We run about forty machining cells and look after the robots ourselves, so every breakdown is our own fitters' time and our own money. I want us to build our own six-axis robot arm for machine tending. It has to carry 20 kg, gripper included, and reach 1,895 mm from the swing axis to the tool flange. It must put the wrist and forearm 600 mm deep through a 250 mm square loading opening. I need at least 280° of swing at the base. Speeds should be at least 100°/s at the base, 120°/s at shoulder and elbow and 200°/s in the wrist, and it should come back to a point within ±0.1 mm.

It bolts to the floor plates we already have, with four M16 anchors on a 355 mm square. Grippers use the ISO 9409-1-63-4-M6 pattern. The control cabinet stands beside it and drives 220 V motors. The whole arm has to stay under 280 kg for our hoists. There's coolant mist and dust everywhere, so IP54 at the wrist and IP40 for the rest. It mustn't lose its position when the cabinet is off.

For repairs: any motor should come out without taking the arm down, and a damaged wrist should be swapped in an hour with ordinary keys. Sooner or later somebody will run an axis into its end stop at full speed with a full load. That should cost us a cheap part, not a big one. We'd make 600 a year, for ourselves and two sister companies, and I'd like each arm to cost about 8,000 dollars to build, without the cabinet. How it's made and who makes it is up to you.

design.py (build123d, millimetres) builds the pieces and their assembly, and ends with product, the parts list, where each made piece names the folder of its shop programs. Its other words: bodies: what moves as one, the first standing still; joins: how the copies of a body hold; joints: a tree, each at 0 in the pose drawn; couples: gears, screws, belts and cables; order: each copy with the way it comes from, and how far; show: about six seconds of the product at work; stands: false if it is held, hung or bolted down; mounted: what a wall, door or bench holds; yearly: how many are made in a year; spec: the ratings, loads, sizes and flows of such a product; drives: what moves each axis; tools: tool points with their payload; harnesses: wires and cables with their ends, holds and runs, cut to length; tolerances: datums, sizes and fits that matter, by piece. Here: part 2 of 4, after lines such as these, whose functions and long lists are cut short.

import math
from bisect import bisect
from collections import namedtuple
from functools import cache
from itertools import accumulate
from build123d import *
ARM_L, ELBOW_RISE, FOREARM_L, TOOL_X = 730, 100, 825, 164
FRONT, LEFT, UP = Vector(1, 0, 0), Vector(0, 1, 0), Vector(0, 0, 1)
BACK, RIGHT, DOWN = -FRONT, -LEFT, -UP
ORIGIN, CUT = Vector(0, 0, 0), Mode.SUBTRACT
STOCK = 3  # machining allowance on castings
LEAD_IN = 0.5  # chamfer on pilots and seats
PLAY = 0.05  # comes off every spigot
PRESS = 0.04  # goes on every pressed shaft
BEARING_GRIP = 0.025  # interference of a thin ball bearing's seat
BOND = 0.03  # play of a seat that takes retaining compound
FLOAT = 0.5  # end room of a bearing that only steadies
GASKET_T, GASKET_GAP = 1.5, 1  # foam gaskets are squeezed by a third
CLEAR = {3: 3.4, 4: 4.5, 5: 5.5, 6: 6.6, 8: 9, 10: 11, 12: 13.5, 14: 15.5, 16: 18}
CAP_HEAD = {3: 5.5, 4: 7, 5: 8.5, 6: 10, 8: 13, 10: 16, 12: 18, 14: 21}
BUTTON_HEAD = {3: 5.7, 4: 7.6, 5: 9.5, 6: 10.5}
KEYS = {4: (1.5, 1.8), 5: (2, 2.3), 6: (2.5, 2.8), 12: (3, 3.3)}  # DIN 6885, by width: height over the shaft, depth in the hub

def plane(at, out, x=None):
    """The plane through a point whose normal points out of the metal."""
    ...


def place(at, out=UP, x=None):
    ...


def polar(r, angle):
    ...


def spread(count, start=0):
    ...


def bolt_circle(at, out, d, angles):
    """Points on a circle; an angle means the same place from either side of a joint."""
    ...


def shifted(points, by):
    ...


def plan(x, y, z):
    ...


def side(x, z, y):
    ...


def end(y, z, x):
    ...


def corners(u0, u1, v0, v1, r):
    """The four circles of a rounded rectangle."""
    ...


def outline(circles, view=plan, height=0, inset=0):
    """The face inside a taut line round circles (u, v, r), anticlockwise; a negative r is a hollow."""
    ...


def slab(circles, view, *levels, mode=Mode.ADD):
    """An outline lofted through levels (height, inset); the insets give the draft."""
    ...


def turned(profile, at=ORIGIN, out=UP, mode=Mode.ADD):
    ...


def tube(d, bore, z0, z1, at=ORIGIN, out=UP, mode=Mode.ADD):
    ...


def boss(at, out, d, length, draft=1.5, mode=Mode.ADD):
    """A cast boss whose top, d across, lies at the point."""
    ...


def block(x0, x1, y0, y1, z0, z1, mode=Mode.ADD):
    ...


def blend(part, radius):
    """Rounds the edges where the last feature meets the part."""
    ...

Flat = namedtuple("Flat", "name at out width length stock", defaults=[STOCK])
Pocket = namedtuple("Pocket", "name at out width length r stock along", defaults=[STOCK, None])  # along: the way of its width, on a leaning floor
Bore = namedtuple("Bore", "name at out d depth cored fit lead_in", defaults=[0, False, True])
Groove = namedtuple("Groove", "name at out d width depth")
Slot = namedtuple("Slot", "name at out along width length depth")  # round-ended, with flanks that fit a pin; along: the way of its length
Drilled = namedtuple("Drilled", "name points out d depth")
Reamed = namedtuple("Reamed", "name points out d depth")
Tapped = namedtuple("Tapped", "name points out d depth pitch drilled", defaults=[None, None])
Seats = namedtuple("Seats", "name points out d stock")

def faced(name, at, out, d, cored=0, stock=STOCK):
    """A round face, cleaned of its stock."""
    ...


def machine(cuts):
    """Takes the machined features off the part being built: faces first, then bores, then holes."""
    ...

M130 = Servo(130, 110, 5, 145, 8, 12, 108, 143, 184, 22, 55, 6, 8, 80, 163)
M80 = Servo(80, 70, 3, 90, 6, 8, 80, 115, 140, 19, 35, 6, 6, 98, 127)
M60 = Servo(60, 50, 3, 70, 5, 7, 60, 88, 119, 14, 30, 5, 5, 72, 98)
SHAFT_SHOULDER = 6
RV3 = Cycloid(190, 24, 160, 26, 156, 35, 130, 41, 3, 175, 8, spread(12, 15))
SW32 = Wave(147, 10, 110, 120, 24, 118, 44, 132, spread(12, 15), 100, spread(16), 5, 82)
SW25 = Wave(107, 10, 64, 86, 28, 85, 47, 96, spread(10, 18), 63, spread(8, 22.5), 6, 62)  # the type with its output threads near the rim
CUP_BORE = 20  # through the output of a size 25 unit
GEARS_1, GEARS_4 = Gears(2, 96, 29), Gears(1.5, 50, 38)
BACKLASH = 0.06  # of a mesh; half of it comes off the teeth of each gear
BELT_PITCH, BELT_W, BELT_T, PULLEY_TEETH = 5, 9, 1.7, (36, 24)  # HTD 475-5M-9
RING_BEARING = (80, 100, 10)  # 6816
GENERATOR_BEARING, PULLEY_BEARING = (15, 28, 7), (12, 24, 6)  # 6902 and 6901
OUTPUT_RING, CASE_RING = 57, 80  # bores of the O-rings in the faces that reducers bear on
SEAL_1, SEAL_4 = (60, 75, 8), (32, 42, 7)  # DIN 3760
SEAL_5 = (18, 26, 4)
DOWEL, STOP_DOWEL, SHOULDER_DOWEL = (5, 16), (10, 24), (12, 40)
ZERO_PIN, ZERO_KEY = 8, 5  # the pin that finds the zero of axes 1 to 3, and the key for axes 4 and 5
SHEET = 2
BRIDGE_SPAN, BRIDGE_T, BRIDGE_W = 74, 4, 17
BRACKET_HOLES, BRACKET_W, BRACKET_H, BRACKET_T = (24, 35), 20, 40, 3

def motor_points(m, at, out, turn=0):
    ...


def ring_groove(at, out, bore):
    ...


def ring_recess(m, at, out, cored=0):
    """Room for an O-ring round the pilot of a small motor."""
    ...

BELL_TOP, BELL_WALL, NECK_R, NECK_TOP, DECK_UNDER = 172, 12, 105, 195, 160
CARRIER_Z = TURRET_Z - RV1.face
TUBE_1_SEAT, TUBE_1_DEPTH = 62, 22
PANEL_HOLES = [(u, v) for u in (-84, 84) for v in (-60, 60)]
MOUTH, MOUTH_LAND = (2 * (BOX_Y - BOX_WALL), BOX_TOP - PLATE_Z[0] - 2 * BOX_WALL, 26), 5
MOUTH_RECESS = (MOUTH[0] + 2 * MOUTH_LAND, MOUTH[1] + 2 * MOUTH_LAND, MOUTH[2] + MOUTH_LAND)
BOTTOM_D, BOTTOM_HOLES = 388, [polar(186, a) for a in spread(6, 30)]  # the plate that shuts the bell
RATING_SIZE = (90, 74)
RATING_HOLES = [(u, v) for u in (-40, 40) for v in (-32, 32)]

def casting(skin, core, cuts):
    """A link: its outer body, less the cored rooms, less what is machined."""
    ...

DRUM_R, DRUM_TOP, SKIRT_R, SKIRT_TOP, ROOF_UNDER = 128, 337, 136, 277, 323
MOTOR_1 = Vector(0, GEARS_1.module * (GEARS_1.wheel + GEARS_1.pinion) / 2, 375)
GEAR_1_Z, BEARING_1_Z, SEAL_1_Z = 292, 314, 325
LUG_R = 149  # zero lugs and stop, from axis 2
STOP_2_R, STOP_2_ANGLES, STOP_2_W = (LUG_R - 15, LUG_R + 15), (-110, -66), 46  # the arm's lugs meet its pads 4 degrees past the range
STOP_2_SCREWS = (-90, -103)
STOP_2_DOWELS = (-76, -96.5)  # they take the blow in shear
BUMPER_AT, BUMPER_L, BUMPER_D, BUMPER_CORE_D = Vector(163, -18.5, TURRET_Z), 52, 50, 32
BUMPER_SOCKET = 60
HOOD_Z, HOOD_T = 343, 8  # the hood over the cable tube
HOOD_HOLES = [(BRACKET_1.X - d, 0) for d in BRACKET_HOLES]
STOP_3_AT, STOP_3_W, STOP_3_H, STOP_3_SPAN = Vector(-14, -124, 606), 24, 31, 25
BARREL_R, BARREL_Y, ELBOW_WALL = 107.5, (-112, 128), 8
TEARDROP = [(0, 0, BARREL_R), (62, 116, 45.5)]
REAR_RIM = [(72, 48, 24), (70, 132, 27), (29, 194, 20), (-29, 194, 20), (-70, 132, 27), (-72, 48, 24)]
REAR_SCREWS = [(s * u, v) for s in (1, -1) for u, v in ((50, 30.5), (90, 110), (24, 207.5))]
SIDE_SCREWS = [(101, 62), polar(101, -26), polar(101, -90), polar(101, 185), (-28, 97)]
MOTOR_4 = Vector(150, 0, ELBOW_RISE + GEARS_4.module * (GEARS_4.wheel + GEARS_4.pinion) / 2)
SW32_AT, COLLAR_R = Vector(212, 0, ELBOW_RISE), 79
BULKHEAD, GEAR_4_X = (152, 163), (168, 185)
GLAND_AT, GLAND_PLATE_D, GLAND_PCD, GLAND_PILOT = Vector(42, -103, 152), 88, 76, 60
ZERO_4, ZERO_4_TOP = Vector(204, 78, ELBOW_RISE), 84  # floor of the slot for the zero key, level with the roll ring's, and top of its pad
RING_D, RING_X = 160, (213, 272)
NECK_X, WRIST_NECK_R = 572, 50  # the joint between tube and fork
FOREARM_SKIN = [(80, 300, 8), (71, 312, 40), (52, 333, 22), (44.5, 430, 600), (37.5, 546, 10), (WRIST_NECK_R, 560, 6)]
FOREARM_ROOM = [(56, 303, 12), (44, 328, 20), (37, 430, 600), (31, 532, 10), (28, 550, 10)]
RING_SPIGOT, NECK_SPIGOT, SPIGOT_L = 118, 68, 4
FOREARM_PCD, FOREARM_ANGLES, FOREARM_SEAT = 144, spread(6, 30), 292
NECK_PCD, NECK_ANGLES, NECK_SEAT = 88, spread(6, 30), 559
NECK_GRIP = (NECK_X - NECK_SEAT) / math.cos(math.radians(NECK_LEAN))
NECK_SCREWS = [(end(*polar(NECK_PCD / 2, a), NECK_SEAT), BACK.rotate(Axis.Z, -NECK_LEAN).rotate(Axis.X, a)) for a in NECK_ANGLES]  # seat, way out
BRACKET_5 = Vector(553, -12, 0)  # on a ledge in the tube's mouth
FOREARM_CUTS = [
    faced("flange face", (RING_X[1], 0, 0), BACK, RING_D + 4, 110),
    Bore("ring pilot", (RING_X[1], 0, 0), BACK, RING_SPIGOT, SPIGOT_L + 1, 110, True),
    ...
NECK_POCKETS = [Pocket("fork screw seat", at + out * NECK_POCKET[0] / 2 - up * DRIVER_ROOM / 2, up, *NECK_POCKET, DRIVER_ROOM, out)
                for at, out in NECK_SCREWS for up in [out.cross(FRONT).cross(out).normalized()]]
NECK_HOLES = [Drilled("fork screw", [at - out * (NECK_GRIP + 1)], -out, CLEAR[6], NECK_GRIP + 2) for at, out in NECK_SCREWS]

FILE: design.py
@cache
def forearm_core():
    with BuildPart() as core:
        x0, x1 = RING_X[1] - 10, NECK_X + 10
        turned([(0, x0), (FOREARM_ROOM[0][0], x0), *FOREARM_ROOM, (FOREARM_ROOM[-1][0], x1), (0, x1)], ORIGIN, FRONT)
        block(BRACKET_5.X - 9, BRACKET_5.X + STOCK, BRACKET_5.Y + 16, 50, -50, 50, CUT)
    return core.part


@cache
def forearm_skin():
    with BuildPart() as skin:
        x0, x1 = RING_X[1] - STOCK, NECK_X + STOCK
        turned([(0, x0), (RING_D / 2, x0), *FOREARM_SKIN, (WRIST_NECK_R, x1), (0, x1)], ORIGIN, FRONT)
    return skin.part


def make_forearm():
    return casting(forearm_skin(), forearm_core(), FOREARM_CUTS + NECK_POCKETS + NECK_HOLES)


# ---------------------------------------------------------------- wrist fork
OVAL = [(0, 0, 74), (-165, 0, 65)]
FORK_Y, SLOT_Y, SLOT_X, FORK_WALL, FORK_PAD = (-76, 98), (-56, 58), -112, 7, 72
FORK_PAD_THREADS = [(-149, y, FORK_PAD) for y in (-17, 29)]
SLOT_BEVEL = 14  # on the rear edges of the slot for the wrist body
OVAL_SCREWS = [(68.5, 0), (-2, 68.5), (-165, 59.5), (-224.5, 0), (-165, -59.5), (-2, -68.5)]
FORK_NECK = Vector(NECK_X - FOREARM_L, 0, 0)
SW5_AT = Vector(0, 89, 0)
CHEEK_SEAT = SW5_AT + RIGHT * SW25.flange
MOTOR_5 = Vector(-162.3, 74, 0)  # centres of the 475 mm belt
MOTOR_PLATE, MOTOR_PLATE_SLOTS = (64, 96, 6), [(u, v) for u in (-15, 15) for v in (-41, 41)]
TRUNNION_AT, TRUNNION_PILOT, TRUNNION_PCD = Vector(0, -67, 0), 86, 100
NECK_BORE = 54  # passes the plugs of the harness
CLIP_AT = Vector(-104, FORK_Y[0] + 1, -36)
# The bracket that the wrist's two plugs snap into: foot, height, width
PLUG_BRACKET, PLUG_BRACKET_AT, PLUG_BRACKET_HOLES = (18, 25, 112), Vector(-157, -54, 0), [(12, -50), (12, 50)]
PLUG_BRACKET_SCREWS = [PLUG_BRACKET_AT + side(u, v, 0) for u, v in PLUG_BRACKET_HOLES]
ZERO_5_R, ZERO_5_W = 79, 14  # slotted pads on cheek and wrist body, in line with axis 5 at 90 degrees

FORK_CUTS = [
    Flat("left rim", (-78, FORK_Y[1], 0), LEFT, 316, 162),
    faced("reducer 5 seat", CHEEK_SEAT, LEFT, 118, SW25.body - 6),
    Bore("reducer 5 pilot", CHEEK_SEAT, LEFT, SW25.body, 22, SW25.body - 6, True),
    Tapped("reducer 5 screws", bolt_circle(CHEEK_SEAT, LEFT, SW25.pcd, SW25.angles), LEFT, 5, 15),
    Pocket("motor plate seat", MOTOR_5, LEFT, MOTOR_PLATE[0] + 8, MOTOR_PLATE[1] + 2, 16),
    Tapped("motor plate screws", [MOTOR_5 + (u, 0, v) for u, v in MOTOR_PLATE_SLOTS], LEFT, 5, 12),
    Tapped("cover screws", [side(u, v, FORK_Y[1]) for u, v in OVAL_SCREWS], LEFT, 4, 11),
    Flat("right rim", (-78, FORK_Y[0], 0), RIGHT, 316, 162),
    faced("trunnion seat", TRUNNION_AT, RIGHT, 118, TRUNNION_PILOT - 6),
    Bore("trunnion pilot", TRUNNION_AT, RIGHT, TRUNNION_PILOT, 12, TRUNNION_PILOT - 6, True),
    Tapped("trunnion screws", bolt_circle(TRUNNION_AT, RIGHT, TRUNNION_PCD, spread(6, 30)), RIGHT, 5, 13),
    Tapped("clip screw", [CLIP_AT], RIGHT, 4, 13),
    Tapped("plug bracket screws", PLUG_BRACKET_SCREWS, RIGHT, 4, 10),
    Tapped("cover screws", [side(u, v, FORK_Y[0]) for u, v in OVAL_SCREWS], RIGHT, 4, 11),
    faced("spigot end", FORK_NECK + BACK * SPIGOT_L, BACK, 2 * WRIST_NECK_R + 4, NECK_BORE),
    Groove("neck face and spigot", FORK_NECK + BACK * SPIGOT_L, BACK, NECK_SPIGOT - PLAY + 24, 24, SPIGOT_L),
    *[Tapped("neck screw", [at + BACK * FOREARM_L - out * (NECK_GRIP - 1)], out, 6, 15) for at, out in NECK_SCREWS],
    Reamed("dowel", bolt_circle(FORK_NECK, BACK, NECK_PCD, [0]), BACK, 5, 9),
    Pocket("zero slot", (ZERO_5_R - 3, SLOT_Y[1] + ZERO_5_W / 2, 0), FRONT, ZERO_5_W + 10, ZERO_KEY, 2.2),
    Tapped("user threads", FORK_PAD_THREADS, UP, 6, 7),
]


@cache
def fork_core():
    with BuildPart() as core:
        slab(OVAL, side, (FORK_Y[0] - 10, FORK_WALL), (FORK_Y[1] + 10, FORK_WALL))
        block(SLOT_X - FORK_WALL, 90, SLOT_Y[0] - FORK_WALL, SLOT_Y[1] + FORK_WALL, -90, 90, CUT)
        tube(114, 0, TRUNNION_AT.Y - STOCK, CHEEK_SEAT.Y + STOCK, ORIGIN, LEFT, CUT)
        for z0, z1 in ((34, 90), (-90, -34)):  # ledges for the motor plate
            block(MOTOR_5.X - 28, MOTOR_5.X + 28, MOTOR_5.Y - 10, MOTOR_5.Y + STOCK, z0, z1, CUT)
        for u, v in OVAL_SCREWS:
            for y, out in zip(FORK_Y, (RIGHT, LEFT)):
                tube(11, 0, -17, 12, side(u, v, y), out, CUT)
        boss(CLIP_AT, RIGHT, 14, 14, mode=CUT)
        for x, y, z in PLUG_BRACKET_SCREWS:
            slab([(x, z, 5), (x, 1.3 * z, 7)], side, (y, 0), (y + 15, 0), mode=CUT)
        turned([(0, -15), (NECK_BORE / 2, -15), (NECK_BORE / 2, 3), (32, 12, 8), (32, 21), (38, 27), (40, 50), (0, 50)], FORK_NECK, FRONT)
        tube(SW25.body - 6, 0, FORK_Y[0], FORK_Y[1], ORIGIN, LEFT)
        loft([outline(corners(SLOT_X - bevel, 100, *SLOT_Y, 6), plan, s * (64 + bevel))
              for s, bevel in ((-1, SLOT_BEVEL), (-1, 0), (1, 0), (1, SLOT_BEVEL))], ruled=True)
    return core.part


@cache
def fork_skin():
    with BuildPart() as skin:
        slab(OVAL, side, (FORK_Y[0] - STOCK, 0), (0, -1.5), (FORK_Y[1] + STOCK, 0))
        tail = -SPIGOT_L - STOCK
        turned([(0, tail), (WRIST_NECK_R, tail), (WRIST_NECK_R, 20, 60), (WRIST_NECK_R + 4, 60), (0, 60)], FORK_NECK, FRONT)
        blend(skin, 10)
        slab(corners(-163, -141, -29, 41, 6), plan, (62, -1), (FORK_PAD, 0))  # pad for a user's hose clamp
        for _, y, _ in FORK_PAD_THREADS:
            slab(corners(-155, -130, y - 10, y + 10, 5), plan, (63, -1), (FORK_PAD, 0))
            blend(skin, 2)
        slab(corners(68, ZERO_5_R, -12, 12, 2), side, (SLOT_Y[1], 0), (SLOT_Y[1] + ZERO_5_W, 0.4))
    return skin.part


def make_fork():
    return casting(fork_skin(), fork_core(), FORK_CUTS)


# ---------------------------------------------------------------- wrist body
BODY_R, BODY_Y, PLATE_X = 66, (-54, 56.5), (82, 96)
WRIST_PLATE = [(s * u, s * v, 6) for s in (1, -1) for u, v in ((48, -34), (48, 34), (32, 57), (-32, 57))]
PLATE_SCREWS, PLATE_DOWELS = [(u, v) for u in (-28, 28) for v in (-55, 55)], [(0, -56), (0, 56)]
BODY_SEAT = SW5_AT + RIGHT * SW25.face
BODY_SCREWS = bolt_circle(BODY_SEAT + RIGHT * 7, RIGHT, SW25.out_pcd, SW25.out_angles)
# The bracket that carries the wires of motor 6 out through the trunnion: foot, height, width. Its foot ends against a step
COIL_BRACKET, COIL_BRACKET_AT, COIL_SCREW = (16, 62, 32), Vector(4, -31, 24), Vector(0, -31, 35)

WRIST_CUTS = [
    Flat("plate face", (PLATE_X[0], 0, 0), FRONT, 116, 134),
    Tapped("plate screws", [end(u, v, PLATE_X[0]) for u, v in PLATE_SCREWS], FRONT, 6, 14),
    Reamed("dowels", [end(u, v, PLATE_X[0]) for u, v in PLATE_DOWELS], FRONT, 5, 9),
    faced("left hub", (0, BODY_Y[1], 0), LEFT, 132, SW25.output - 8),
    Bore("reducer 5 pilot", (0, BODY_Y[1], 0), LEFT, SW25.output, BODY_Y[1] - BODY_SEAT.Y, 30, True),
    Drilled("reducer 5 screws", shifted(BODY_SCREWS, LEFT * 7), LEFT, CLEAR[6], 11),
    faced("right hub", (0, BODY_Y[0], 0), RIGHT, 120, 92),
    Bore("bearing seat", (0, BODY_Y[0], 0), RIGHT, RING_BEARING[1] - BEARING_GRIP, RING_BEARING[2], 92, True),
    Seats("reducer 5 screw seats", BODY_SCREWS, RIGHT, 12, 2),
    Pocket("bracket seat", COIL_BRACKET_AT + UP * (COIL_BRACKET[0] - 6.8), RIGHT, COIL_BRACKET[2] + 6, 14, 3, 2),
    Tapped("bracket screw", [COIL_SCREW], RIGHT, 4, 12),
    Pocket("zero slot", (0, BODY_Y[1] - ZERO_5_W / 2, ZERO_5_R - 3), UP, ZERO_KEY, ZERO_5_W + 10, 2.2),
]


@cache
def wrist_core():
    with BuildPart() as core:
        room = [(0, 0, 57), (PLATE_X[0] + 10, -22, 23), (PLATE_X[0] + 10, 22, 23)]
        slab(room, side, (-41, 9), (-31, 0), (33, 0))
        fillet(core.edges().group_by(Axis.Y)[-1], 4)
        tube(94, 0, -20, 10, (0, BODY_Y[0], 0), RIGHT)
        slab([(0, COIL_SCREW.Z + 1, 5), (24, 58, 3), (-24, 58, 3)], side, (COIL_SCREW.Y - 2, 0), (COIL_SCREW.Y + 10, 0), mode=CUT)
        turned([(0, -12), (15, -12), (15, STOCK), (39, STOCK), (39, 25), (0, 25)], BODY_SEAT, LEFT)
    return core.part


@cache
def wrist_skin():
    with BuildPart() as skin:
        shape = [(0, 0, BODY_R), (PLATE_X[0] + 30, -32, 30), (PLATE_X[0] + 30, 32, 30)]
        slab(shape, side, (-53.5, 27), (-36, 0.7), (0, 0), (36, 0.7), (53.5, 27))
        split(bisect_by=Plane.YZ.offset(PLATE_X[0] + STOCK), keep=Keep.BOTTOM)
        boss((0, BODY_Y[1] + STOCK, 0), LEFT, 127, 30)
        boss((0, BODY_Y[0] - STOCK, 0), RIGHT, 114, 25)
        slab(corners(-12, 12, 56, ZERO_5_R, 2), side, (BODY_Y[1] - ZERO_5_W, 0), (BODY_Y[1] - 0.5, 0.4))
    return skin.part


def make_wrist_body():
    return casting(wrist_skin(), wrist_core(), WRIST_CUTS)


# ---------------------------------------------------------------- moulded covers, rim on z = 0
# Levels are (height, circles); each screw sits on a seat at the foot of a scallop. Collars under the seats stop the squeeze of its gasket.
Cover = namedtuple("Cover", "levels edge screws seat scallop", defaults=[(4.8, 6.6)])
COVER_WALL, COLLAR_D = 3, 7
RIM_LAND = 3  # the elbow's covers stand on an upright band, where the gate is trimmed flush
SIDE_RIM = [(u, -v, r) for u, v, r in TEARDROP]
WRIST_COVER = Cover([(0, OVAL), (23, [(u, v, r - 1.5) for u, v, r in OVAL])], 13, OVAL_SCREWS, 15, (4.4, 5.6))
SIDE_COVER = Cover([(0, SIDE_RIM), (RIM_LAND, SIDE_RIM), (56, [(-3, 0, 90), (54, -108, 28)]), (82, [(-13, -9, 57), (41, -94, 13)])],
                   5, [(u, -v) for u, v in SIDE_SCREWS], 4, (8, 13))
REAR_COVER = Cover([(0, REAR_RIM), (RIM_LAND, REAR_RIM), (18, [(u, v, r - 3) for u, v, r in REAR_RIM]),
                    (46, [(0.6 * u, 0.75 * v + 40, 14) for u, v, r in REAR_RIM])], 5, REAR_SCREWS, 4)
BATTERY_RIM = corners(-71, 71, -15, 15, 8)
BATTERY_COVER = Cover([(0, BATTERY_RIM), (22, [(u, v, r - 1) for u, v, r in BATTERY_RIM])], 5, [(-65.5, 0), (65.5, 0)], 4, (7, 7.8))


def cover_body(cover, wall=0):
    """The cover as a solid lump, or with a wall the room inside it."""
    with BuildPart() as body:
        top, (foot, mouth) = cover.levels[-1][0], cover.scallop
        loft([outline(circles, plan, min(z, top - wall), wall if z < top or len(cover.levels) == 2 else wall / 3)
              for z, circles in cover.levels], ruled=True)
        creases = [e for e in body.edges() if e.bounding_box().size.Z < 0.01 and e.center().Z > 1]
        fillet(creases, cover.edge - wall)
        for u, v in cover.screws:
            if wall:
                turned([(0, -1), (foot - 0.2 + wall, -1), (mouth - 0.2 + wall, top), (0, top)], (u, v, 0), mode=CUT)
            else:
                turned([(0, -1), (2.25, -1), (2.4, cover.seat), (foot, cover.seat), (mouth, top), (0, top)], (u, v, 0), mode=CUT)
    return body.part


def collars(cover, mode=Mode.ADD):
    for u, v in cover.screws:
        tube(COLLAR_D, CLEAR[4], -GASKET_GAP, 0, (u, v, 0), mode=mode)


def moulding(cover):
    with BuildPart() as shell:
        add(cover_body(cover))
        add(cover_body(cover, COVER_WALL), mode=CUT)
        collars(cover)
    return shell.part


def make_wrist_cover():
    return moulding(WRIST_COVER)


def gasket(cover, width):
    rim = cover.levels[0][1]
    with BuildSketch() as window:
        add(outline(rim, inset=width))
        with Locations(*cover.screws):
            Circle(6.5, mode=CUT)
    with BuildPart() as foam:
        extrude(outline(rim), GASKET_T, UP)
        extrude(window.sketch, GASKET_T, UP, mode=CUT)
        with Locations(*cover.screws):
            Hole(COLLAR_D / 2)
    return foam.part


def make_wrist_gasket():
    return gasket(WRIST_COVER, FORK_WALL)


def make_elbow_side_cover():
    return moulding(SIDE_COVER)


def make_elbow_side_gasket():
    return gasket(SIDE_COVER, ELBOW_WALL)


def make_elbow_rear_cover():
    return moulding(REAR_COVER)


def make_elbow_rear_gasket():
    return gasket(REAR_COVER, ELBOW_WALL)


def make_battery_cover():
    return moulding(BATTERY_COVER)


def make_battery_gasket():
    return gasket(BATTERY_COVER, MOUTH_LAND)


# ---------------------------------------------------------------- turned pieces
# A turning is its outside and its bore, each a list of steps (diameter, from z, to z).
# A step of no length is the small end of a cone, which leads a seal's lip onto the next step.
Turning = namedtuple("Turning", "outside bore cuts", defaults=[()])


def stepped(steps, way):
    """Points (r, z) along steps, with a lead-in on each outer corner; way is 1 outside and -1 in a bore."""
    points = []
    for k, (d, z0, z1) in enumerate(steps):
        r = d / 2
        if z0 == z1:
            points.append((r, z0))
            continue
        first = k == 0 or steps[k - 1][2] == z0 and way * (d - steps[k - 1][0]) > 3 * LEAD_IN
        last = k == len(steps) - 1 or steps[k + 1][1] == z1 and way * (d - steps[k + 1][0]) > 3 * LEAD_IN
        points += [(r - way * LEAD_IN, z0), (r, z0 + LEAD_IN)] if first else [(r, z0)]
        points += [(r, z1 - LEAD_IN), (r - way * LEAD_IN, z1)] if last else [(r, z1)]
    return points


def turning(shape):
    with BuildPart() as part:
        outside = stepped(shape.outside, 1)
        bore = stepped(shape.bore, -1) or [(0, outside[0][1]), (0, outside[-1][1])]
        turned(outside + bore[::-1])
        machine(shape.cuts)
    return part.part


def ring_of(z, d, angles):
    return bolt_circle((0, 0, z), UP, d, angles)


TUBE_1_L, TUBE_4_L = DRUM_TOP + 3 - CARRIER_Z, RING_X[1] + SPIGOT_L - BULKHEAD[0] - 1
TUBE_4_SEAT = 33
TUBE_1_BORE, LINER_SEAT, LINER_SEAT_Z = 52, 53, TUBE_1_L - 20
# Each tube ends in the 20 degree cone of DIN 3760, ahead of its seal's hardened and ground track
CABLE_TUBE_1 = Turning([(TUBE_1_SEAT + 1.5 * PRESS, -TUBE_1_DEPTH, 0), (SEAL_1[0], 0, TUBE_1_L - 5.5), (SEAL_1[0] - 4, TUBE_1_L, TUBE_1_L)],
                       [(TUBE_1_BORE, -TUBE_1_DEPTH, LINER_SEAT_Z), (LINER_SEAT, LINER_SEAT_Z, TUBE_1_L)])
# The liner keeps the harness off the steel and the iron; its neck stands up into the hood, as a labyrinth
HOOD_RECESS, HOOD_GAP = (52, 5), 1.5
LINER_BORE, LINER_MOUTH, LINER_Z = 42, 2.5, (DECK_UNDER - 10 - CARRIER_Z, HOOD_Z + HOOD_RECESS[1] - HOOD_GAP - CARRIER_Z)
CABLE_LINER = Turning([(TUBE_1_BORE - 0.6, LINER_Z[0], LINER_SEAT_Z), (LINER_SEAT + 2 * PRESS, LINER_SEAT_Z + 3, TUBE_1_L),
                       (LINER_SEAT + 2.5, TUBE_1_L, HOOD_Z - HOOD_GAP - CARRIER_Z), (HOOD_RECESS[0] - 2 * HOOD_GAP, HOOD_Z - HOOD_GAP - CARRIER_Z, LINER_Z[1])],
                      [(LINER_BORE, *LINER_Z)])
CABLE_TUBE_4 = Turning([(SEAL_4[0] - 3, -TUBE_4_L, -TUBE_4_L), (SEAL_4[0], 4 - TUBE_4_L, -20), (TUBE_4_SEAT + PRESS, -20, 0), (36, 0, 3)],
                       [(26, -TUBE_4_L, 3)])

RING_L, RING_SEAT = RING_X[1] - RING_X[0], SW32_AT.X + SW32.face - RING_X[0]
ROLL_RING = Turning(
    [(RING_D, 0, RING_L), (RING_SPIGOT - 2 * PLAY, RING_L, RING_L + SPIGOT_L)],
    [(SW32.d + 2, 0, RING_SEAT - SPIGOT_L), (SW32.output, RING_SEAT - SPIGOT_L, RING_SEAT), (TUBE_4_SEAT, RING_SEAT, RING_L + SPIGOT_L)],
    [Drilled("reducer screws", ring_of(RING_L + SPIGOT_L, SW32.out_pcd, SW32.out_angles), UP, CLEAR[5], 21),
     Tapped("forearm screws", ring_of(RING_L, FOREARM_PCD, FOREARM_ANGLES), UP, 6, 12),
     Reamed("dowel", ring_of(RING_L, FOREARM_PCD, [0]), UP, 5, 9),
     ring_groove((0, 0, RING_SEAT), DOWN, OUTPUT_RING),
     Pocket("zero mark", (ZERO_4.Y, 0, 6), FRONT, ZERO_KEY, 21, 2.2, 2),
     *[Pocket("relief beside the zero mark", (ZERO_4.Y, s * 8.5, 6), FRONT, 3.5, 23, 1.6, 2) for s in (1, -1)],
     Pocket("relief behind the zero mark", (ZERO_4.Y, 0, 15.75), FRONT, 20.5, 3.5, 1.6, 2)])

GLAND_THREAD, GLAND_PLATE_T, GLAND_BOSS = 32, 6, 12
GLAND_PLATE = Turning(
    [(GLAND_PILOT - PLAY, -4, 0), (GLAND_PLATE_D, 0, GLAND_PLATE_T), (62, GLAND_PLATE_T, GLAND_BOSS)], [(GLAND_THREAD - 1.5, -4, GLAND_BOSS)],
    [Drilled("screws", ring_of(GLAND_PLATE_T, GLAND_PCD, spread(4)), UP, CLEAR[4], 6.5),
     Tapped("gland thread", [(0, 0, GLAND_BOSS)], UP, GLAND_THREAD, 19, 1.5)])

TRUNNION_T, TRUNNION_L = 4, BODY_Y[0] - TRUNNION_AT.Y
TRUNNION = Turning(
    [(112, -TRUNNION_T, 0), (TRUNNION_PILOT - PLAY, 0, TRUNNION_L - FLOAT), (RING_BEARING[0] - BOND, TRUNNION_L - FLOAT, TRUNNION_L + RING_BEARING[2])],
    [(70, -TRUNNION_T, TRUNNION_L + RING_BEARING[2])],
    [Drilled("screws", ring_of(-TRUNNION_T, TRUNNION_PCD, spread(6, 30)), DOWN, CLEAR[5], 5)])

# The input of axis 5, from the reducer outward: a bearing in the grease, the lip seal, and a sealed bearing under the middle of the belt
CAP_T, WAVE_SPIGOT, WAVE_SHAFT = 7, 2.5, (2.8, 16)
GENERATOR_BEARING_Z, PULLEY_BEARING_Z, CAP_NOSE = WAVE_SPIGOT - GENERATOR_BEARING[2], -16, -17.5
SEAL_5_Z, COLLAR_Z, SHAFT_END = GENERATOR_BEARING_Z - SEAL_5[2], PULLEY_BEARING_Z + PULLEY_BEARING[2], -24
BEARING_CAP = Turning(
    [(34, CAP_NOSE, -CAP_T), (SW25.d, -CAP_T, 0), (SW25.pilot - PLAY, 0, WAVE_SPIGOT)],
    [(22, CAP_NOSE, PULLEY_BEARING_Z), (PULLEY_BEARING[1] + BOND, PULLEY_BEARING_Z, SEAL_5_Z), (SEAL_5[1], SEAL_5_Z, GENERATOR_BEARING_Z),
     (GENERATOR_BEARING[1] + BOND, GENERATOR_BEARING_Z, WAVE_SPIGOT)],
    [Drilled("screws", ring_of(-CAP_T, SW25.pcd, SW25.angles), DOWN, CLEAR[5], 8), ring_groove(ORIGIN, UP, CASE_RING)])

SHAFT_KEYS = [(4, 8, Vector(3.5, 0, -20.2)), (5, 10, Vector(4, 0, 9))]  # DIN 6885: width, length, floor of the keyseat
INPUT_SHAFT = Turning(
    [(PULLEY_BEARING[0], SHAFT_END, COLLAR_Z), (15.5, COLLAR_Z, COLLAR_Z), (SEAL_5[0], COLLAR_Z + 2.5, GENERATOR_BEARING_Z),
     (GENERATOR_BEARING[0], GENERATOR_BEARING_Z, WAVE_SHAFT[0]), (M60.shaft, *WAVE_SHAFT)], [],
    [Tapped("pulley screw", [(0, 0, SHAFT_END)], DOWN, 4, 11), Tapped("wave generator screw", [(0, 0, WAVE_SHAFT[1])], UP, 5, 11),
     *[Pocket("keyseat", at + DOWN * run_out / 2, FRONT, w, length + run_out, w / 2 - 0.01, w - 1.5) for (w, length, at), run_out in zip(SHAFT_KEYS, (4, 0))]])

# Tool face to ISO 9409-1-63-4-M6: 63 mm circle, four M6, 6 H7 pin hole, 40 H7 recess; its rim is as wide as the reducer's output, and is no pilot.
FLANGE_X = PLATE_X[1] + SW25.face
FLANGE_L, TOOL_PCD, FLANGE_SEAT = TOOL_X - FLANGE_X, 63, 13

MARK_X, MARK_SPAN, MARK_T = 41.5, 9, 3  # flats for the zero marks of axis 6
FLANGE_MARK, CASE_MARK = Vector(MARK_X, 0, 13), Vector(MARK_X + 1.2, 0, 22)
TOOL_FLANGE = Turning(
    [(CUP_BORE - PLAY, -3, 0), (SW25.output, 0, FLANGE_L)], [(10, -3, FLANGE_L - 6), (40, FLANGE_L - 6, FLANGE_L)],
    [Seats("screw seats", ring_of(FLANGE_SEAT, SW25.out_pcd, SW25.out_angles), UP, 11, FLANGE_L - FLANGE_SEAT),
     Drilled("reducer screws", ring_of(FLANGE_SEAT, SW25.out_pcd, SW25.out_angles), UP, CLEAR[6], 14),
     Tapped("tool screws", ring_of(FLANGE_L, TOOL_PCD, spread(4, 45)), UP, 6, 12),
     Reamed("tool pin", ring_of(FLANGE_L, TOOL_PCD, [90]), UP, 6, 10),
     Pocket("zero mark flat", (MARK_X, 0, FLANGE_L / 2), FRONT, 26, FLANGE_L + 10, 4, 1),
     Tapped("zero mark screws", [FLANGE_MARK + LEFT * s * MARK_SPAN / 2 for s in (1, -1)], FRONT, 3, 6)])

# A pin of 40 HRC; one screw through it holds it on the floor of its socket, so that it is changed with a key.
BUMPER_CORE = Turning([(BUMPER_CORE_D - PLAY, -BUMPER_SOCKET, BUMPER_L)], [(CLEAR[10], -BUMPER_SOCKET, BUMPER_L)])
BUMPER_WASHER = (10.5, 30, 2.5)


def make_cable_tube_1():
    return turning(CABLE_TUBE_1)


def make_cable_liner():
    with BuildPart() as liner:
        turned([*stepped(CABLE_LINER.outside, 1), *[(LINER_BORE / 2, z, LINER_MOUTH) for z in LINER_Z[::-1]]])
    return liner.part


def make_cable_tube_4():
    return turning(CABLE_TUBE_4)


def make_roll_ring():
    return turning(ROLL_RING)


def make_gland_plate():
    return turning(GLAND_PLATE)


def make_trunnion():
    return turning(TRUNNION)


def make_bearing_cap():
    return turning(BEARING_CAP)


def make_input_shaft():
    return turning(INPUT_SHAFT)


def make_tool_flange():
    return turning(TOOL_FLANGE)


def make_bumper_core():
    return turning(BUMPER_CORE)


def make_bumper_sleeve():
    with BuildPart() as sleeve:
        tube(BUMPER_D, BUMPER_CORE_D, 2, BUMPER_L)
    return sleeve.part


# ---------------------------------------------------------------- gears and pulleys
Gear = namedtuple("Gear", "module teeth width hub length bore key")
Pulley = namedtuple("Pulley", "teeth track length bore key")  # track: from z and to z of the teeth; length: of the bore
SLEEVE_1, SLEEVE_4, PINION_1_Z, PINION_4_X = RING_BEARING[0], 45, GEAR_1_Z - 2, GEAR_4_X[1] + 0.5
CENTRE_GEAR = Gear(GEARS_1.module, GEARS_1.wheel, 20, 92, BEARING_1_Z - GEAR_1_Z, SLEEVE_1, 12)
PINION_1 = Gear(GEARS_1.module, GEARS_1.pinion, 24, 36, MOTOR_1.Z - SHAFT_SHOULDER - PINION_1_Z, M130.shaft, M130.key)
ROLL_GEAR = Gear(GEARS_4.module, GEARS_4.wheel, 15, 58, GEAR_4_X[1] - GEAR_4_X[0], SLEEVE_4, 5)
PINION_4 = Gear(GEARS_4.module, GEARS_4.pinion, 18, 32, PINION_4_X - MOTOR_4.X - SHAFT_SHOULDER, M80.shaft, M80.key)
GROOVE_DEPTH, GROOVE_R, TIP_R, GROOVE_MOUTH = 2.2, 1.6, 0.48, 4.3  # HTD 5M; the mouth is between the centres of the tip radii
WRIST_PULLEY_Y, MOTOR_PULLEY_Y, PULLEY_W, PULLEY_FLANGE = 113.5, 107.5, 10.5, (43, 1.5)
BELT_Y = MOTOR_PULLEY_Y - PULLEY_W / 2
WRIST_PULLEY = Pulley(PULLEY_TEETH[0], (5.5, 16.5), WRIST_PULLEY_Y - SW5_AT.Y + PULLEY_BEARING_Z, PULLEY_BEARING[0], SHAFT_KEYS[0][0])
MOTOR_PULLEY = Pulley(PULLEY_TEETH[1], (0, PULLEY_W), MOTOR_PULLEY_Y - MOTOR_5.Y - SHAFT_SHOULDER, M60.shaft, M60.key)
PULLEY_CUP, PULLEY_NOSE = 40, 18  # the wrist pulley reaches over the bearing cap; its nose bears on the inner ring only


def gear_blank(g, stock=0):
    return Turning([(g.module * (g.teeth + 2), 0, g.width), (g.hub, g.width, g.length)], [(g.bore - 2 * stock, 0, g.length)])


def keyway_floor(hub):
    """From the axis."""
    return hub.bore / 2 + KEYS[hub.key][1]


def keyway(hub):
    block(0, keyway_floor(hub), -hub.key / 2, hub.key / 2, 0, hub.length, CUT)


def spur_gear(g):
    """Involute teeth of 20 degrees, with a tooth on +x."""
    pitch_r = g.module * g.teeth / 2
    base_r, root_r, tip_r = pitch_r * math.cos(math.radians(20)), pitch_r - 1.25 * g.module, pitch_r + 1.1 * g.module

    def flank(r, way):
        roll = math.acos(min(base_r / r, 1))
        half_tooth = (math.pi * g.module / 2 - BACKLASH / 2) / (2 * pitch_r) + math.tan(math.radians(20)) - math.radians(20) - math.tan(roll) + roll
        return polar(r, 180 / g.teeth + way * (180 / g.teeth - math.degrees(half_tooth)))

    with BuildSketch() as gap:
        with BuildLine():
            low = max(base_r, root_r + 0.1)
            for way in (1, -1):
                Spline(*[flank(low + (tip_r - low) * (k / 6) ** 1.5, way) for k in range(7)])
            Polyline(flank(low, 1), flank(root_r, 1), flank(root_r, -1), flank(low, -1))
            Line(flank(tip_r, 1), flank(tip_r, -1))
        make_face()
    with BuildPart() as gear:
        add(turning(gear_blank(g)))
        extrude([Rot(0, 0, a) * gap.face() for a in spread(g.teeth)], g.width, UP, mode=CUT)
        keyway(g)
    return gear.part


def pulley_r(p):
    """Over the tips of an HTD 5M pulley."""
    return p.teeth * BELT_PITCH / math.tau - 0.57


def belt_groove(p, inset=0):
    """One groove on +x: a round bottom, flanks that open by about 14 degrees, and rounded tips."""
    r, y = pulley_r(p), GROOVE_MOUTH / 2
    x = math.sqrt((r - TIP_R) ** 2 - y ** 2)
    half = [(x, y, -TIP_R), (r + 1.5, y + 1, 1.6)]
    return outline([(r - GROOVE_DEPTH + GROOVE_R, 0, GROOVE_R), *[(u, -v, w) for u, v, w in half], *half[::-1]], inset=inset)


def wrist_pulley_blank():
    p, (z0, z1) = WRIST_PULLEY, WRIST_PULLEY.track
    relief = Groove("relief round the nose", (0, 0, p.length), UP, (PULLEY_CUP + PULLEY_NOSE - 1) / 2, (PULLEY_CUP - PULLEY_NOSE - 1) / 2, 2.5)
    return Turning([(48, 0, z0), (2 * pulley_r(p), z0, z1)], [(p.bore, 0, p.length), (PULLEY_CUP, p.length, z1)], [relief])


def motor_pulley_blank():
    """Its one flange and the one screwed to its end guide the belt."""
    p, back = MOTOR_PULLEY, PULLEY_W + PULLEY_FLANGE[1]
    return Turning([(2 * pulley_r(p), *p.track), (PULLEY_FLANGE[0], PULLEY_W, back), (24, back, p.length)], [(p.bore, 0, p.length)])


def pulley(p, blank):
    with BuildPart() as wheel:
        add(turning(blank))
        with BuildSketch(Plane.XY.offset(p.track[0])):
            with PolarLocations(0, p.teeth):
                add(belt_groove(p))
        extrude(amount=p.track[1] - p.track[0], mode=CUT)
        keyway(p)
    return wheel.part


def end_cap(d, thick, screw, bore=0, spigot=0, sunk=0):
    """Clamps a hub against its shaft's shoulder; the spigot stops short of the shaft's end, so that the hub carries the screw's pull."""
    head_room = [Seats("screw seat", [(0, 0, thick - sunk)], UP, math.ceil(BUTTON_HEAD[screw] + 0.5), sunk)] if sunk else []
    return Turning([(bore - 2 * PLAY, -spigot, 0)] * bool(spigot) + [(d, 0, thick)], [],
                   [Drilled("screw hole", [(0, 0, -spigot)], DOWN, CLEAR[screw], spigot + thick + 5), *head_room])


CAP_1_T, CAP_4_T, CAP_5_T, FLANGE_T, FLANGE_SUNK = 3, 5, 4, 3, 2
PINION_1_CAP, PINION_4_CAP = end_cap(28, CAP_1_T, M130.end_screw, M130.shaft, 10), end_cap(24, CAP_4_T, M80.end_screw)
WRIST_PULLEY_CAP = end_cap(22, CAP_5_T, 4, sunk=FLANGE_SUNK)
MOTOR_PULLEY_FLANGE = end_cap(PULLEY_FLANGE[0], FLANGE_T, M60.end_screw, M60.shaft, 3, FLANGE_SUNK)


def make_centre_gear():
    return spur_gear(CENTRE_GEAR)


def make_pinion_1():
    return spur_gear(PINION_1)


def make_roll_gear():
    return spur_gear(ROLL_GEAR)


def make_pinion_4():
    return spur_gear(PINION_4)


def make_wrist_pulley():
    return pulley(WRIST_PULLEY, wrist_pulley_blank())


def make_motor_pulley():
    return pulley(MOTOR_PULLEY, motor_pulley_blank())


def make_wrist_pulley_cap():
    return turning(WRIST_PULLEY_CAP)


def make_motor_pulley_flange():
    return turning(MOTOR_PULLEY_FLANGE)


def make_pinion_1_cap():
    return turning(PINION_1_CAP)


def make_pinion_4_cap():
    return turning(PINION_4_CAP)


# ---------------------------------------------------------------- milled pieces
PLATE_T, PLATE_SEAT = PLATE_X[1] - PLATE_X[0], 8
# One dowel places the wrist plate; the other keeps it from turning, in a slot that points at the first: width, length
DOWEL_SLOT = (DOWEL[0] + 0.03, 6)
WRIST_PLATE_CUTS = [
    Groove("reducer face and spigot", (0, 0, PLATE_T + WAVE_SPIGOT), UP, SW25.pilot - PLAY + 42, 42, WAVE_SPIGOT),
    Bore("motor pilot", (0, 0, PLATE_T + WAVE_SPIGOT), UP, M60.pilot, PLATE_T + 3, 0, True),
    ring_groove((0, 0, PLATE_T), UP, CASE_RING),
    ring_recess(M60, ORIGIN, DOWN),
    Tapped("reducer screws", ring_of(PLATE_T, SW25.pcd, SW25.angles), UP, 5, 16),
    Tapped("motor screws", motor_points(M60, ORIGIN, DOWN), DOWN, 5, 9, None, 11),
    Seats("screw seats", [(u, v, PLATE_SEAT) for u, v in PLATE_SCREWS], UP, 11, PLATE_T - PLATE_SEAT),
    Drilled("body screws", [(u, v, PLATE_SEAT) for u, v in PLATE_SCREWS], UP, CLEAR[6], 9),
    Reamed("dowel", [(*PLATE_DOWELS[0], 0)], DOWN, DOWEL[0], DOWEL[1] / 2 + 1),
    Slot("dowel slot", (*PLATE_DOWELS[1], 0), DOWN, LEFT, *DOWEL_SLOT, DOWEL[1] / 2 + 1),
]


def make_wrist_plate():
    with BuildPart() as plate:
        extrude(outline(WRIST_PLATE), PLATE_T + WAVE_SPIGOT, UP)
        machine(WRIST_PLATE_CUTS)
    return plate.part


# Grommets: bore, hole, flange, wall, lip
HOOD_GROMMET, HOOD_GROMMET_X, PANEL_GROMMET = (18, 22, 25, HOOD_T - HOOD_RECESS[1], 2), -6.5, (4, 6, 9, SHEET, 1.5)
HOOD = [(0, 0, 28.5), (*HOOD_HOLES[1], 12)]
HOOD_CUTS = [Bore("recess", ORIGIN, DOWN, *HOOD_RECESS),
             Bore("grommet hole", (HOOD_GROMMET_X, 0, HOOD_RECESS[1]), DOWN, HOOD_GROMMET[1], HOOD_GROMMET[3] + 0.5),
             Drilled("screws", [(u, v, 0) for u, v in HOOD_HOLES], DOWN, CLEAR[5], HOOD_T + 1)]


def make_cable_hood():
    with BuildPart() as hood:
        extrude(outline(HOOD), HOOD_T, UP)
        machine(HOOD_CUTS)
    return hood.part


STOP_2_ARC, STOP_2_MIDDLE = STOP_2_ANGLES[1] - STOP_2_ANGLES[0], sum(STOP_2_ANGLES) / 2
PAD_AT, PAD_SIZE, PAD_SPAN = Vector(LUG_R, 0, STOP_2_W / 2), (44, 30, 24), 12
PAD_PLACES = [Rot(0, 0, out.Y * STOP_2_ARC / 2) * place(PAD_AT, out, UP) for out in (LEFT, RIGHT)]
STOP_2_SUNK = 10
STOP_2_SEATS = ring_of(STOP_2_W - STOP_2_SUNK, 2 * LUG_R, [a - STOP_2_MIDDLE for a in STOP_2_SCREWS])
STOP_2_CUTS = [
    Seats("screw seats", STOP_2_SEATS, UP, 18, STOP_2_SUNK),
    Drilled("screws", STOP_2_SEATS, UP, CLEAR[10], STOP_2_W - STOP_2_SUNK + 1),
    Reamed("dowels", ring_of(0, 2 * LUG_R, [a - STOP_2_MIDDLE for a in STOP_2_DOWELS]), DOWN, SHOULDER_DOWEL[0], SHOULDER_DOWEL[1] / 2 + 1),
    *[Tapped("pad screws", [(at * Pos(s * PAD_SPAN / 2, 0)).position for s in (1, -1)], Plane(at).z_dir, 4, 7.5) for at in PAD_PLACES],
]


def make_shoulder_stop():
    with BuildPart() as stop:
        with BuildSketch(Plane.XZ.rotated((0, 0, -STOP_2_ARC / 2))):
            with Locations((PAD_AT.X, PAD_AT.Z)):
                Rectangle(STOP_2_R[1] - STOP_2_R[0], STOP_2_W)
        revolve(axis=Axis.Z, revolution_arc=STOP_2_ARC)
        machine(STOP_2_CUTS)
    return stop.part


STOP_3_SEATS = [Vector(s * STOP_3_SPAN / 2, 0, STOP_3_H - 9) for s in (1, -1)]
STOP_3_LEANS = {1: 20, -1: 34}  # the front and the rear end lie parallel to the flank of the ear that strikes them
STOP_3_END, ELBOW_PAD_SHIFT = 9, 4  # from a screw to the end beside it, and along that end to the pad's middle
ELBOW_PAD, ELBOW_PAD_FLOOR = (STOP_3_H - 1, STOP_3_W, 15), 2  # the floor lies under the screws' heads
ELBOW_PAD_SEATS = [(s * 10, -6, ELBOW_PAD_FLOOR) for s in (1, -1)]
ELBOW_PAD_PLACES = [Pos(s * STOP_3_SPAN / 2, 0) * Rot(0, 0, -s * lean) * place((s * STOP_3_END, ELBOW_PAD_SHIFT, STOP_3_H / 2), FRONT * s, UP * s)
                    for s, lean in STOP_3_LEANS.items()]
STOP_DOWEL_GRIP = 0.03  # the block is reamed undersize and keeps the dowel, whose hole in the arm goes through
STOP_3_CUTS = [Seats("screw seats", STOP_3_SEATS, UP, 14, 9), Drilled("screws", STOP_3_SEATS, UP, CLEAR[8], 23),
               Reamed("dowel", [ORIGIN], DOWN, STOP_DOWEL[0] - STOP_DOWEL_GRIP, 13),
               *[Tapped("pad screws", [(at * Pos(u, v)).position for u, v, _ in ELBOW_PAD_SEATS], Plane(at).z_dir, 3, 7) for at in ELBOW_PAD_PLACES]]


def elbow_stop_corner(s, y):
    lean = math.radians(STOP_3_LEANS[s])
    return s * (STOP_3_SPAN / 2 + STOP_3_END / math.cos(lean) + y * math.tan(lean)), y


def make_elbow_stop():
    with BuildPart() as stop:
        with BuildSketch() as foot:
            Polygon(*[elbow_stop_corner(s, s * y) for s in STOP_3_LEANS for y in (-STOP_3_W / 2, STOP_3_W / 2)], align=None)
            fillet(foot.vertices(), 1.5)
        extrude(amount=STOP_3_H)
        machine(STOP_3_CUTS)
    return stop.part


# ---------------------------------------------------------------- pieces cut from sheet and plate
def plate(width, length, thick, r, holes=(), hole_d=0, cuts=(), centre=(0, 0)):
    with BuildPart() as sheet:
        with BuildSketch():
            with Locations(centre):
                RectangleRounded(width, length, r)
            if holes:
                with Locations(*holes):
                    Circle(hole_d / 2, mode=CUT)
        extrude(amount=thick)
        machine(cuts)
    return sheet.part


ELBOW_RING_T, ELBOW_RING_SEAT = 12, 4
ELBOW_RING_CUTS = [Seats("screw seats", ring_of(ELBOW_RING_SEAT, RV3.pcd, RV3.angles), UP, 14, ELBOW_RING_T - ELBOW_RING_SEAT),
                   Drilled("screws", ring_of(ELBOW_RING_SEAT, RV3.pcd, RV3.angles), UP, CLEAR[8], 5)]
ELBOW_RING = Turning([(202, 0, ELBOW_RING_T)], [(RV3.nose + 0.5, 0, ELBOW_RING_T)], ELBOW_RING_CUTS)


def make_elbow_ring():
    return turning(ELBOW_RING)


PAD_HOLES, PAD_SUNK = [(s * PAD_SPAN / 2, 0, PAD_SIZE[2]) for s in (1, -1)], 20  # the pad gives 17.8 mm before the lug meets a screw
PAD_SEATS = shifted(PAD_HOLES, DOWN * PAD_SUNK)
PAD_CUTS = [Seats("screw seats", PAD_SEATS, UP, 8.2, PAD_SUNK), Drilled("screws", PAD_SEATS, UP, CLEAR[4], PAD_SIZE[2] - PAD_SUNK + 0.5)]


def make_stop_pad():
    return plate(*PAD_SIZE, 2, cuts=PAD_CUTS)


ELBOW_PAD_CUTS = [Seats("screw seats", ELBOW_PAD_SEATS, UP, 6, ELBOW_PAD[2] - ELBOW_PAD_FLOOR),
                  Drilled("screws", ELBOW_PAD_SEATS, UP, CLEAR[3], ELBOW_PAD_FLOOR + 0.5)]


def make_elbow_pad():
    return plate(*ELBOW_PAD, 2, cuts=ELBOW_PAD_CUTS)


def make_rating_plate():
    return plate(*RATING_SIZE, 1, 4, RATING_HOLES, CLEAR[3])


MARK_HOLES = [(s * MARK_SPAN / 2, 0) for s in (1, -1)]
MARK_TICK, POINTER_TICK = ((0, -12), (0, -5)), ((0, 17), (0, 24.5))


def ticked_plate(length, middle, tick):
    with BuildPart() as mark:
        add(plate(18, length, MARK_T, 1, MARK_HOLES, CLEAR[3], centre=(0, middle)))
        block(-0.1, 0.1, tick[0][1], tick[1][1], MARK_T - 0.3, MARK_T, CUT)
    return mark.part


def make_zero_mark():
    return ticked_plate(18, -3, MARK_TICK)


def make_zero_pointer():
    return ticked_plate(35, 7, POINTER_TICK)


MOTOR_PLATE_CUTS = [Bore("motor pilot", ORIGIN, DOWN, M60.pilot, 7, M60.pilot - 2, True),
                    Tapped("motor screws", motor_points(M60, ORIGIN, DOWN), DOWN, M60.screw, 8)]


def motor_plate_blank():
    with BuildPart() as blank:
        add(plate(*MOTOR_PLATE, 14, [(0, 0)], M60.pilot - 2))
        with BuildSketch():
            with Locations(*MOTOR_PLATE_SLOTS):
                SlotCenterToCenter(5, CLEAR[5])  # travel to tension the belt
        extrude(amount=MOTOR_PLATE[2], mode=CUT)
    return blank.part


def finished(blank, cuts):
    with BuildPart() as part:
        add(blank)
        machine(cuts)
    return part.part


def make_motor_plate():
    return finished(motor_plate_blank(), MOTOR_PLATE_CUTS)


BRIDGE_CUTS = [Tapped("screws", [(s * BRIDGE_SPAN / 2, 0, BRIDGE_T) for s in (1, -1)], UP, 4, BRIDGE_T + 2)]


def tie_bridge_blank():
    with BuildPart() as blank:
        add(plate(BRIDGE_SPAN + 12, BRIDGE_W, BRIDGE_T, 4))
        with BuildSketch():
            with GridLocations(18, 0, 2, 1):
                SlotOverall(8, 4.5, rotation=90)  # for the cable tie
        extrude(amount=BRIDGE_T, mode=CUT)
    return blank.part


def make_tie_bridge():
    return finished(tie_bridge_blank(), BRIDGE_CUTS)


def angle(foot, height, width, t):
    """A sheet bent square: its foot along +x, its upright's back on x = 0."""
    with BuildPart() as bent:
        with BuildSketch(Plane.XZ) as section:
            Polygon((0, 0), (foot, 0), (foot, t), (t, t), (t, height), (0, height), align=None)
            fillet(section.vertices().sort_by_distance((0, 0))[0], 2 * t)
            fillet(section.vertices().sort_by_distance((t, t))[0], t)
        extrude(amount=width / 2, both=True)
    return bent.part


BRACKET_FOOT, TIE_Z, TIE_NOTCH = BRACKET_HOLES[1] + 8, 30, (7, 3)


def make_tie_bracket():
    with BuildPart() as bracket:
        add(angle(BRACKET_FOOT, BRACKET_H, BRACKET_W, BRACKET_T))
        with Locations(*[(x, 0) for x in BRACKET_HOLES]):
            Hole(CLEAR[5] / 2)
        with Locations(*[(0, s * BRACKET_W / 2, TIE_Z) for s in (1, -1)]):
            Box(3 * BRACKET_T, 2 * TIE_NOTCH[1], TIE_NOTCH[0], mode=CUT)
    return bracket.part


COIL_HOLE = (COIL_SCREW.Z - COIL_BRACKET_AT.Z, COIL_BRACKET_AT.X - COIL_SCREW.X)
COIL_TIE, TIE_SLOT, TIE_SLOT_SPAN, COIL_SHOULDER = (-COIL_BRACKET[2] / 4, 53), (5, 2.5), 9, 10  # above the shoulder it is half as wide


def make_coil_bracket():
    with BuildPart() as bracket:
        add(angle(*COIL_BRACKET, SHEET))
        block(0, SHEET, 0, COIL_BRACKET[2], COIL_SHOULDER, COIL_BRACKET[1], CUT)
        with Locations(COIL_HOLE):
            Hole(CLEAR[4] / 2)
        with BuildSketch(Plane.YZ):
            with Locations(COIL_TIE), GridLocations(0, TIE_SLOT_SPAN, 1, 2):
                Rectangle(*TIE_SLOT)
        extrude(amount=SHEET, mode=CUT)
    return bracket.part


PLUG_Z, PLUG_WINDOWS, PLUG_WINDOW_H = 16, {"wrist power": (20, 20), "wrist signal": (-24, 23)}, 7.5  # Micro-Fit 3.0 cut-outs: middle, length
PLUG_TIES = {"power tail": (12, 36), "encoder tail": (12, 16)}
PLUG_SLOTS = [(u, v + s * TIE_SLOT_SPAN / 2) for u, v in PLUG_TIES.values() for s in (1, -1)]


def make_plug_bracket():
    with BuildPart() as bracket:
        add(angle(*PLUG_BRACKET, SHEET))
        with BuildSketch():
            with Locations(*PLUG_BRACKET_HOLES):
                Circle(CLEAR[4] / 2)
            with Locations(*PLUG_SLOTS):
                Rectangle(*TIE_SLOT)
        with BuildSketch(Plane.YZ):
            for middle, length in PLUG_WINDOWS.values():
                with Locations((middle, PLUG_Z)):
                    Rectangle(length, PLUG_WINDOW_H)
        extrude(amount=SHEET, mode=CUT)
    return bracket.part


PANEL_SIZE, SOCKET_V, SOCKET_WINDOW, DSUB_WINDOW = (184, 138), 10, (82, 35), (41, 10.5)
SOCKET_HOLES = [(u, v) for u in (-51.5, 51.5) for v in (-16, 16)]  # heavy-duty housing, size 16 B
TRAY, TRAY_V, TRAY_SCREW = (19.5, 66, 122, SHEET), -39, 12.5
TRAY_SCREWS = [(u, TRAY_V - TRAY_SCREW) for u in (-45, 45)]
BOARD, BOARD_HOLES, STANDOFF = (134, 68, 1.6), [(u, v) for u in (-54, 54) for v in (12, 46)], (4.2, 6)
BOARD_V = TRAY_V - SHEET + STANDOFF[1]
DSUB_H, DSUB_SCREWS = 8, [(-23.5, 0), (23.5, 0)]  # D-sub 25: its middle over the board's underside, and its jack screws
EARTH_STUD = (-72, 0)
CLINCH_D = 5.4  # shank of a self-clinching M4 nut
# The encoders' cell lies on the outside of the panel, under a cover of its own; it is changed while the controller is on.
BATTERY_V, HOLDER_HOLES, LEAD_HOLE = 54, [(-35, 0), (35, 0)], (-50, 0)
BATTERY_NUTS = HOLDER_HOLES + BATTERY_COVER.screws


def make_connector_panel():
    with BuildPart() as panel:
        add(plate(*PANEL_SIZE, SHEET, 8, PANEL_HOLES, CLEAR[5]))
        with BuildSketch():
            with Locations((0, SOCKET_V)):
                RectangleRounded(*SOCKET_WINDOW, 2)
                with Locations(*SOCKET_HOLES):
                    Circle(CLINCH_D / 2)
            with Locations((0, BOARD_V + DSUB_H)):
                RectangleRounded(*DSUB_WINDOW, 2)
                with Locations(*DSUB_SCREWS):
                    Circle(1.6)
            with Locations((0, BATTERY_V)):
                with Locations(*BATTERY_NUTS):
                    Circle(CLINCH_D / 2)
                with Locations(LEAD_HOLE):
                    Circle(PANEL_GROMMET[1] / 2)
            with Locations(*TRAY_SCREWS, EARTH_STUD):
                Circle(CLEAR[4] / 2)
        extrude(amount=SHEET, mode=CUT)
    return panel.part


def make_panel_gasket():
    with BuildPart() as foam:
        with BuildSketch():
            RectangleRounded(*MOUTH_RECESS)
            RectangleRounded(*MOUTH, mode=CUT)
        extrude(amount=GASKET_T)
    return foam.part


def make_bottom_plate():
    with BuildPart() as sheet:
        with BuildSketch():
            Circle(BOTTOM_D / 2)
            with Locations(*BOTTOM_HOLES):
                Circle(CLEAR[5] / 2, mode=CUT)
        extrude(amount=SHEET)
    return sheet.part


def make_board_tray():
    with BuildPart() as tray:
        add(angle(*TRAY))
        with BuildSketch(Plane.YZ):
            with Locations(*BOARD_HOLES):
                Circle(STANDOFF[0] / 2)
        extrude(amount=SHEET, mode=CUT)
        with Locations(*[(TRAY_SCREW, u) for u, _ in TRAY_SCREWS]):
            Hole(CLINCH_D / 2)
    return tray.part


DSUB_V = 10.1  # where the D-sub's posts stand
BOARD_CUTS = [Drilled("D-sub", [(u, DSUB_V, BOARD[2]) for u, _ in DSUB_SCREWS], UP, 3.2, 2)]


def make_encoder_board():
    return plate(*BOARD, 2, BOARD_HOLES, 3.2, BOARD_CUTS, centre=(0, BOARD[1] / 2 + 1))


# ---------------------------------------------------------------- bought: servo motors
# The flange's face is z = 0, the shaft points to +z and the sockets to +x.
GAP = 0.04  # running gap inside bought units
POWER_D, SIGNAL_D, SOCKET_THREAD = 28, 24, 10  # the two plugs of a motor have unlike threads
PLUG_RISE, PLUG_REACH = 56, 42


def has_round_plugs(m):
    return m.size > 100


def socket_mouths(m):
    """Where the power plug and the encoder plug seat."""
    if has_round_plugs(m):
        return Vector(m.size / 2 + 23, 0, -m.power), Vector(m.size / 2 - 6, 0, -m.signal)
    return Vector(m.size / 2 + 7, 0, -m.power), Vector(m.size / 2 + 7, 0, -m.signal)


def motor_frame(m, z0, z1):
    """A length of the frame: square, ribbed, its corners cut back for the screws."""
    half, land = m.size / 2 - 1, m.pcd / math.sqrt(8) - CAP_HEAD[m.screw] / 2 - 2
    with BuildPart() as frame:
        with BuildSketch(Plane.XY.offset(z0)):
            Circle(half - 1.5)
            for turn in (0, 90):
                RectangleRounded(2 * half, 2 * land, m.size / 40, rotation=turn)
            if has_round_plugs(m):
                with PolarLocations(half, 4):
                    with Locations(*[(0, s * (land - k)) for s in (1, -1) for k in (8, 14, 20)]):
                        Rectangle(3, 2.5, mode=CUT)
        extrude(amount=z1 - z0)
    return frame.part


def screw_heads(frame, points, d):
    """The heads of a bought unit's own screws, each flush in its counterbore."""
    with BuildSketch(frame) as gaps:
        with Locations(*points):
            Circle(CAP_HEAD[d] / 2 + 0.5)
            Circle(CAP_HEAD[d] / 2, mode=CUT)
            RegularPolygon(0.48 * d, 6)
    extrude(gaps.sketch, -2, mode=CUT)


def socket(m, mouth, foot, d=POWER_D):
    if has_round_plugs(m):
        slab(corners(-19, 19, mouth.Z - 19, mouth.Z + 19, 4), end, (foot, 0), (mouth.X, 0))
        tube(d, 0, 0, SOCKET_THREAD, mouth, FRONT)
        screw_heads(plane(mouth, FRONT), [polar(20.5, a) for a in spread(4, 45)], 3)
    else:
        slab(corners(-9, 9, mouth.Z - 7, mouth.Z + 7, 2), end, (foot, 0), (mouth.X, 0))


def motor_stator(m):
    with BuildPart() as stator:
        with BuildSketch():
            RectangleRounded(m.size, m.size, m.size / 14)
            with Locations(*motor_points(m, ORIGIN, UP)):
                Circle(CLEAR[m.screw] / 2, mode=CUT)
        extrude(amount=-m.flange)
        add(motor_frame(m, -m.stator, -m.flange))
        turned([(0, 0), *stepped([(m.pilot - PLAY, -1, m.pilot_l)], 1)[1:], (0, m.pilot_l)])
        if m.power < m.stator:
            socket(m, socket_mouths(m)[0], m.size / 2 - 4)
        tube(m.shaft + 4 + GAP, 0, -m.stator, m.pilot_l, mode=CUT)
        tube(m.size / 2 + 1, 0, 8 - m.stator - GAP, GAP - m.flange, mode=CUT)
    return stator.part


def motor_brake(m):
    with BuildPart() as brake:
        add(motor_frame(m, -m.brake, -m.stator - 0.8))
        tube(m.size - 8, 0, -m.stator - 0.8, -m.stator)
        if m.power > m.stator:
            socket(m, socket_mouths(m)[0], m.size / 2 - 4)
        if has_round_plugs(m):
            screw_heads(plane((0, 0, -m.brake), DOWN), [polar(0.45 * m.size, a) for a in spread(4, 30)], 4)
        tube(m.shaft + 5, 0, -m.brake, -m.stator, mode=CUT)
        tube(0.7 * m.size + 2, 0, -m.stator - 10.2, -m.stator - 5.8, mode=CUT)
    return brake.part


def motor_encoder(m):
    across = 80 if has_round_plugs(m) else m.size - 8
    with BuildPart() as encoder:
        with BuildSketch(Plane.XY.offset(-m.length)) as cap:
            Rectangle(across, across)
            chamfer(cap.vertices(), across / (4.5 if has_round_plugs(m) else 3.5))
        extrude(amount=m.length - m.brake)
        chamfer(encoder.edges().group_by(Axis.Z)[0], 1.5)
        socket(m, socket_mouths(m)[1], across / 2 - 2, SIGNAL_D)
        if has_round_plugs(m):
            screw_heads(plane((0, 0, -m.length), DOWN), [polar(37, a) for a in spread(4, 45)], 3)
        tube(across / 2 + 2, 0, 6 - m.length, -m.brake, mode=CUT)
    return encoder.part


def key_on(d, width, z0, z1):
    """A parallel key on the +x side of a shaft."""
    slab([(0, z0 + width / 2, width / 2), (0, z1 - width / 2, width / 2)], end, (d / 2 - 2, 0), (d / 2 + KEYS[width][0], 0))


def rotor_cuts(m):
    return [Tapped("end screw", [(0, 0, m.shaft_l)], UP, m.end_screw, 3 * m.end_screw)]
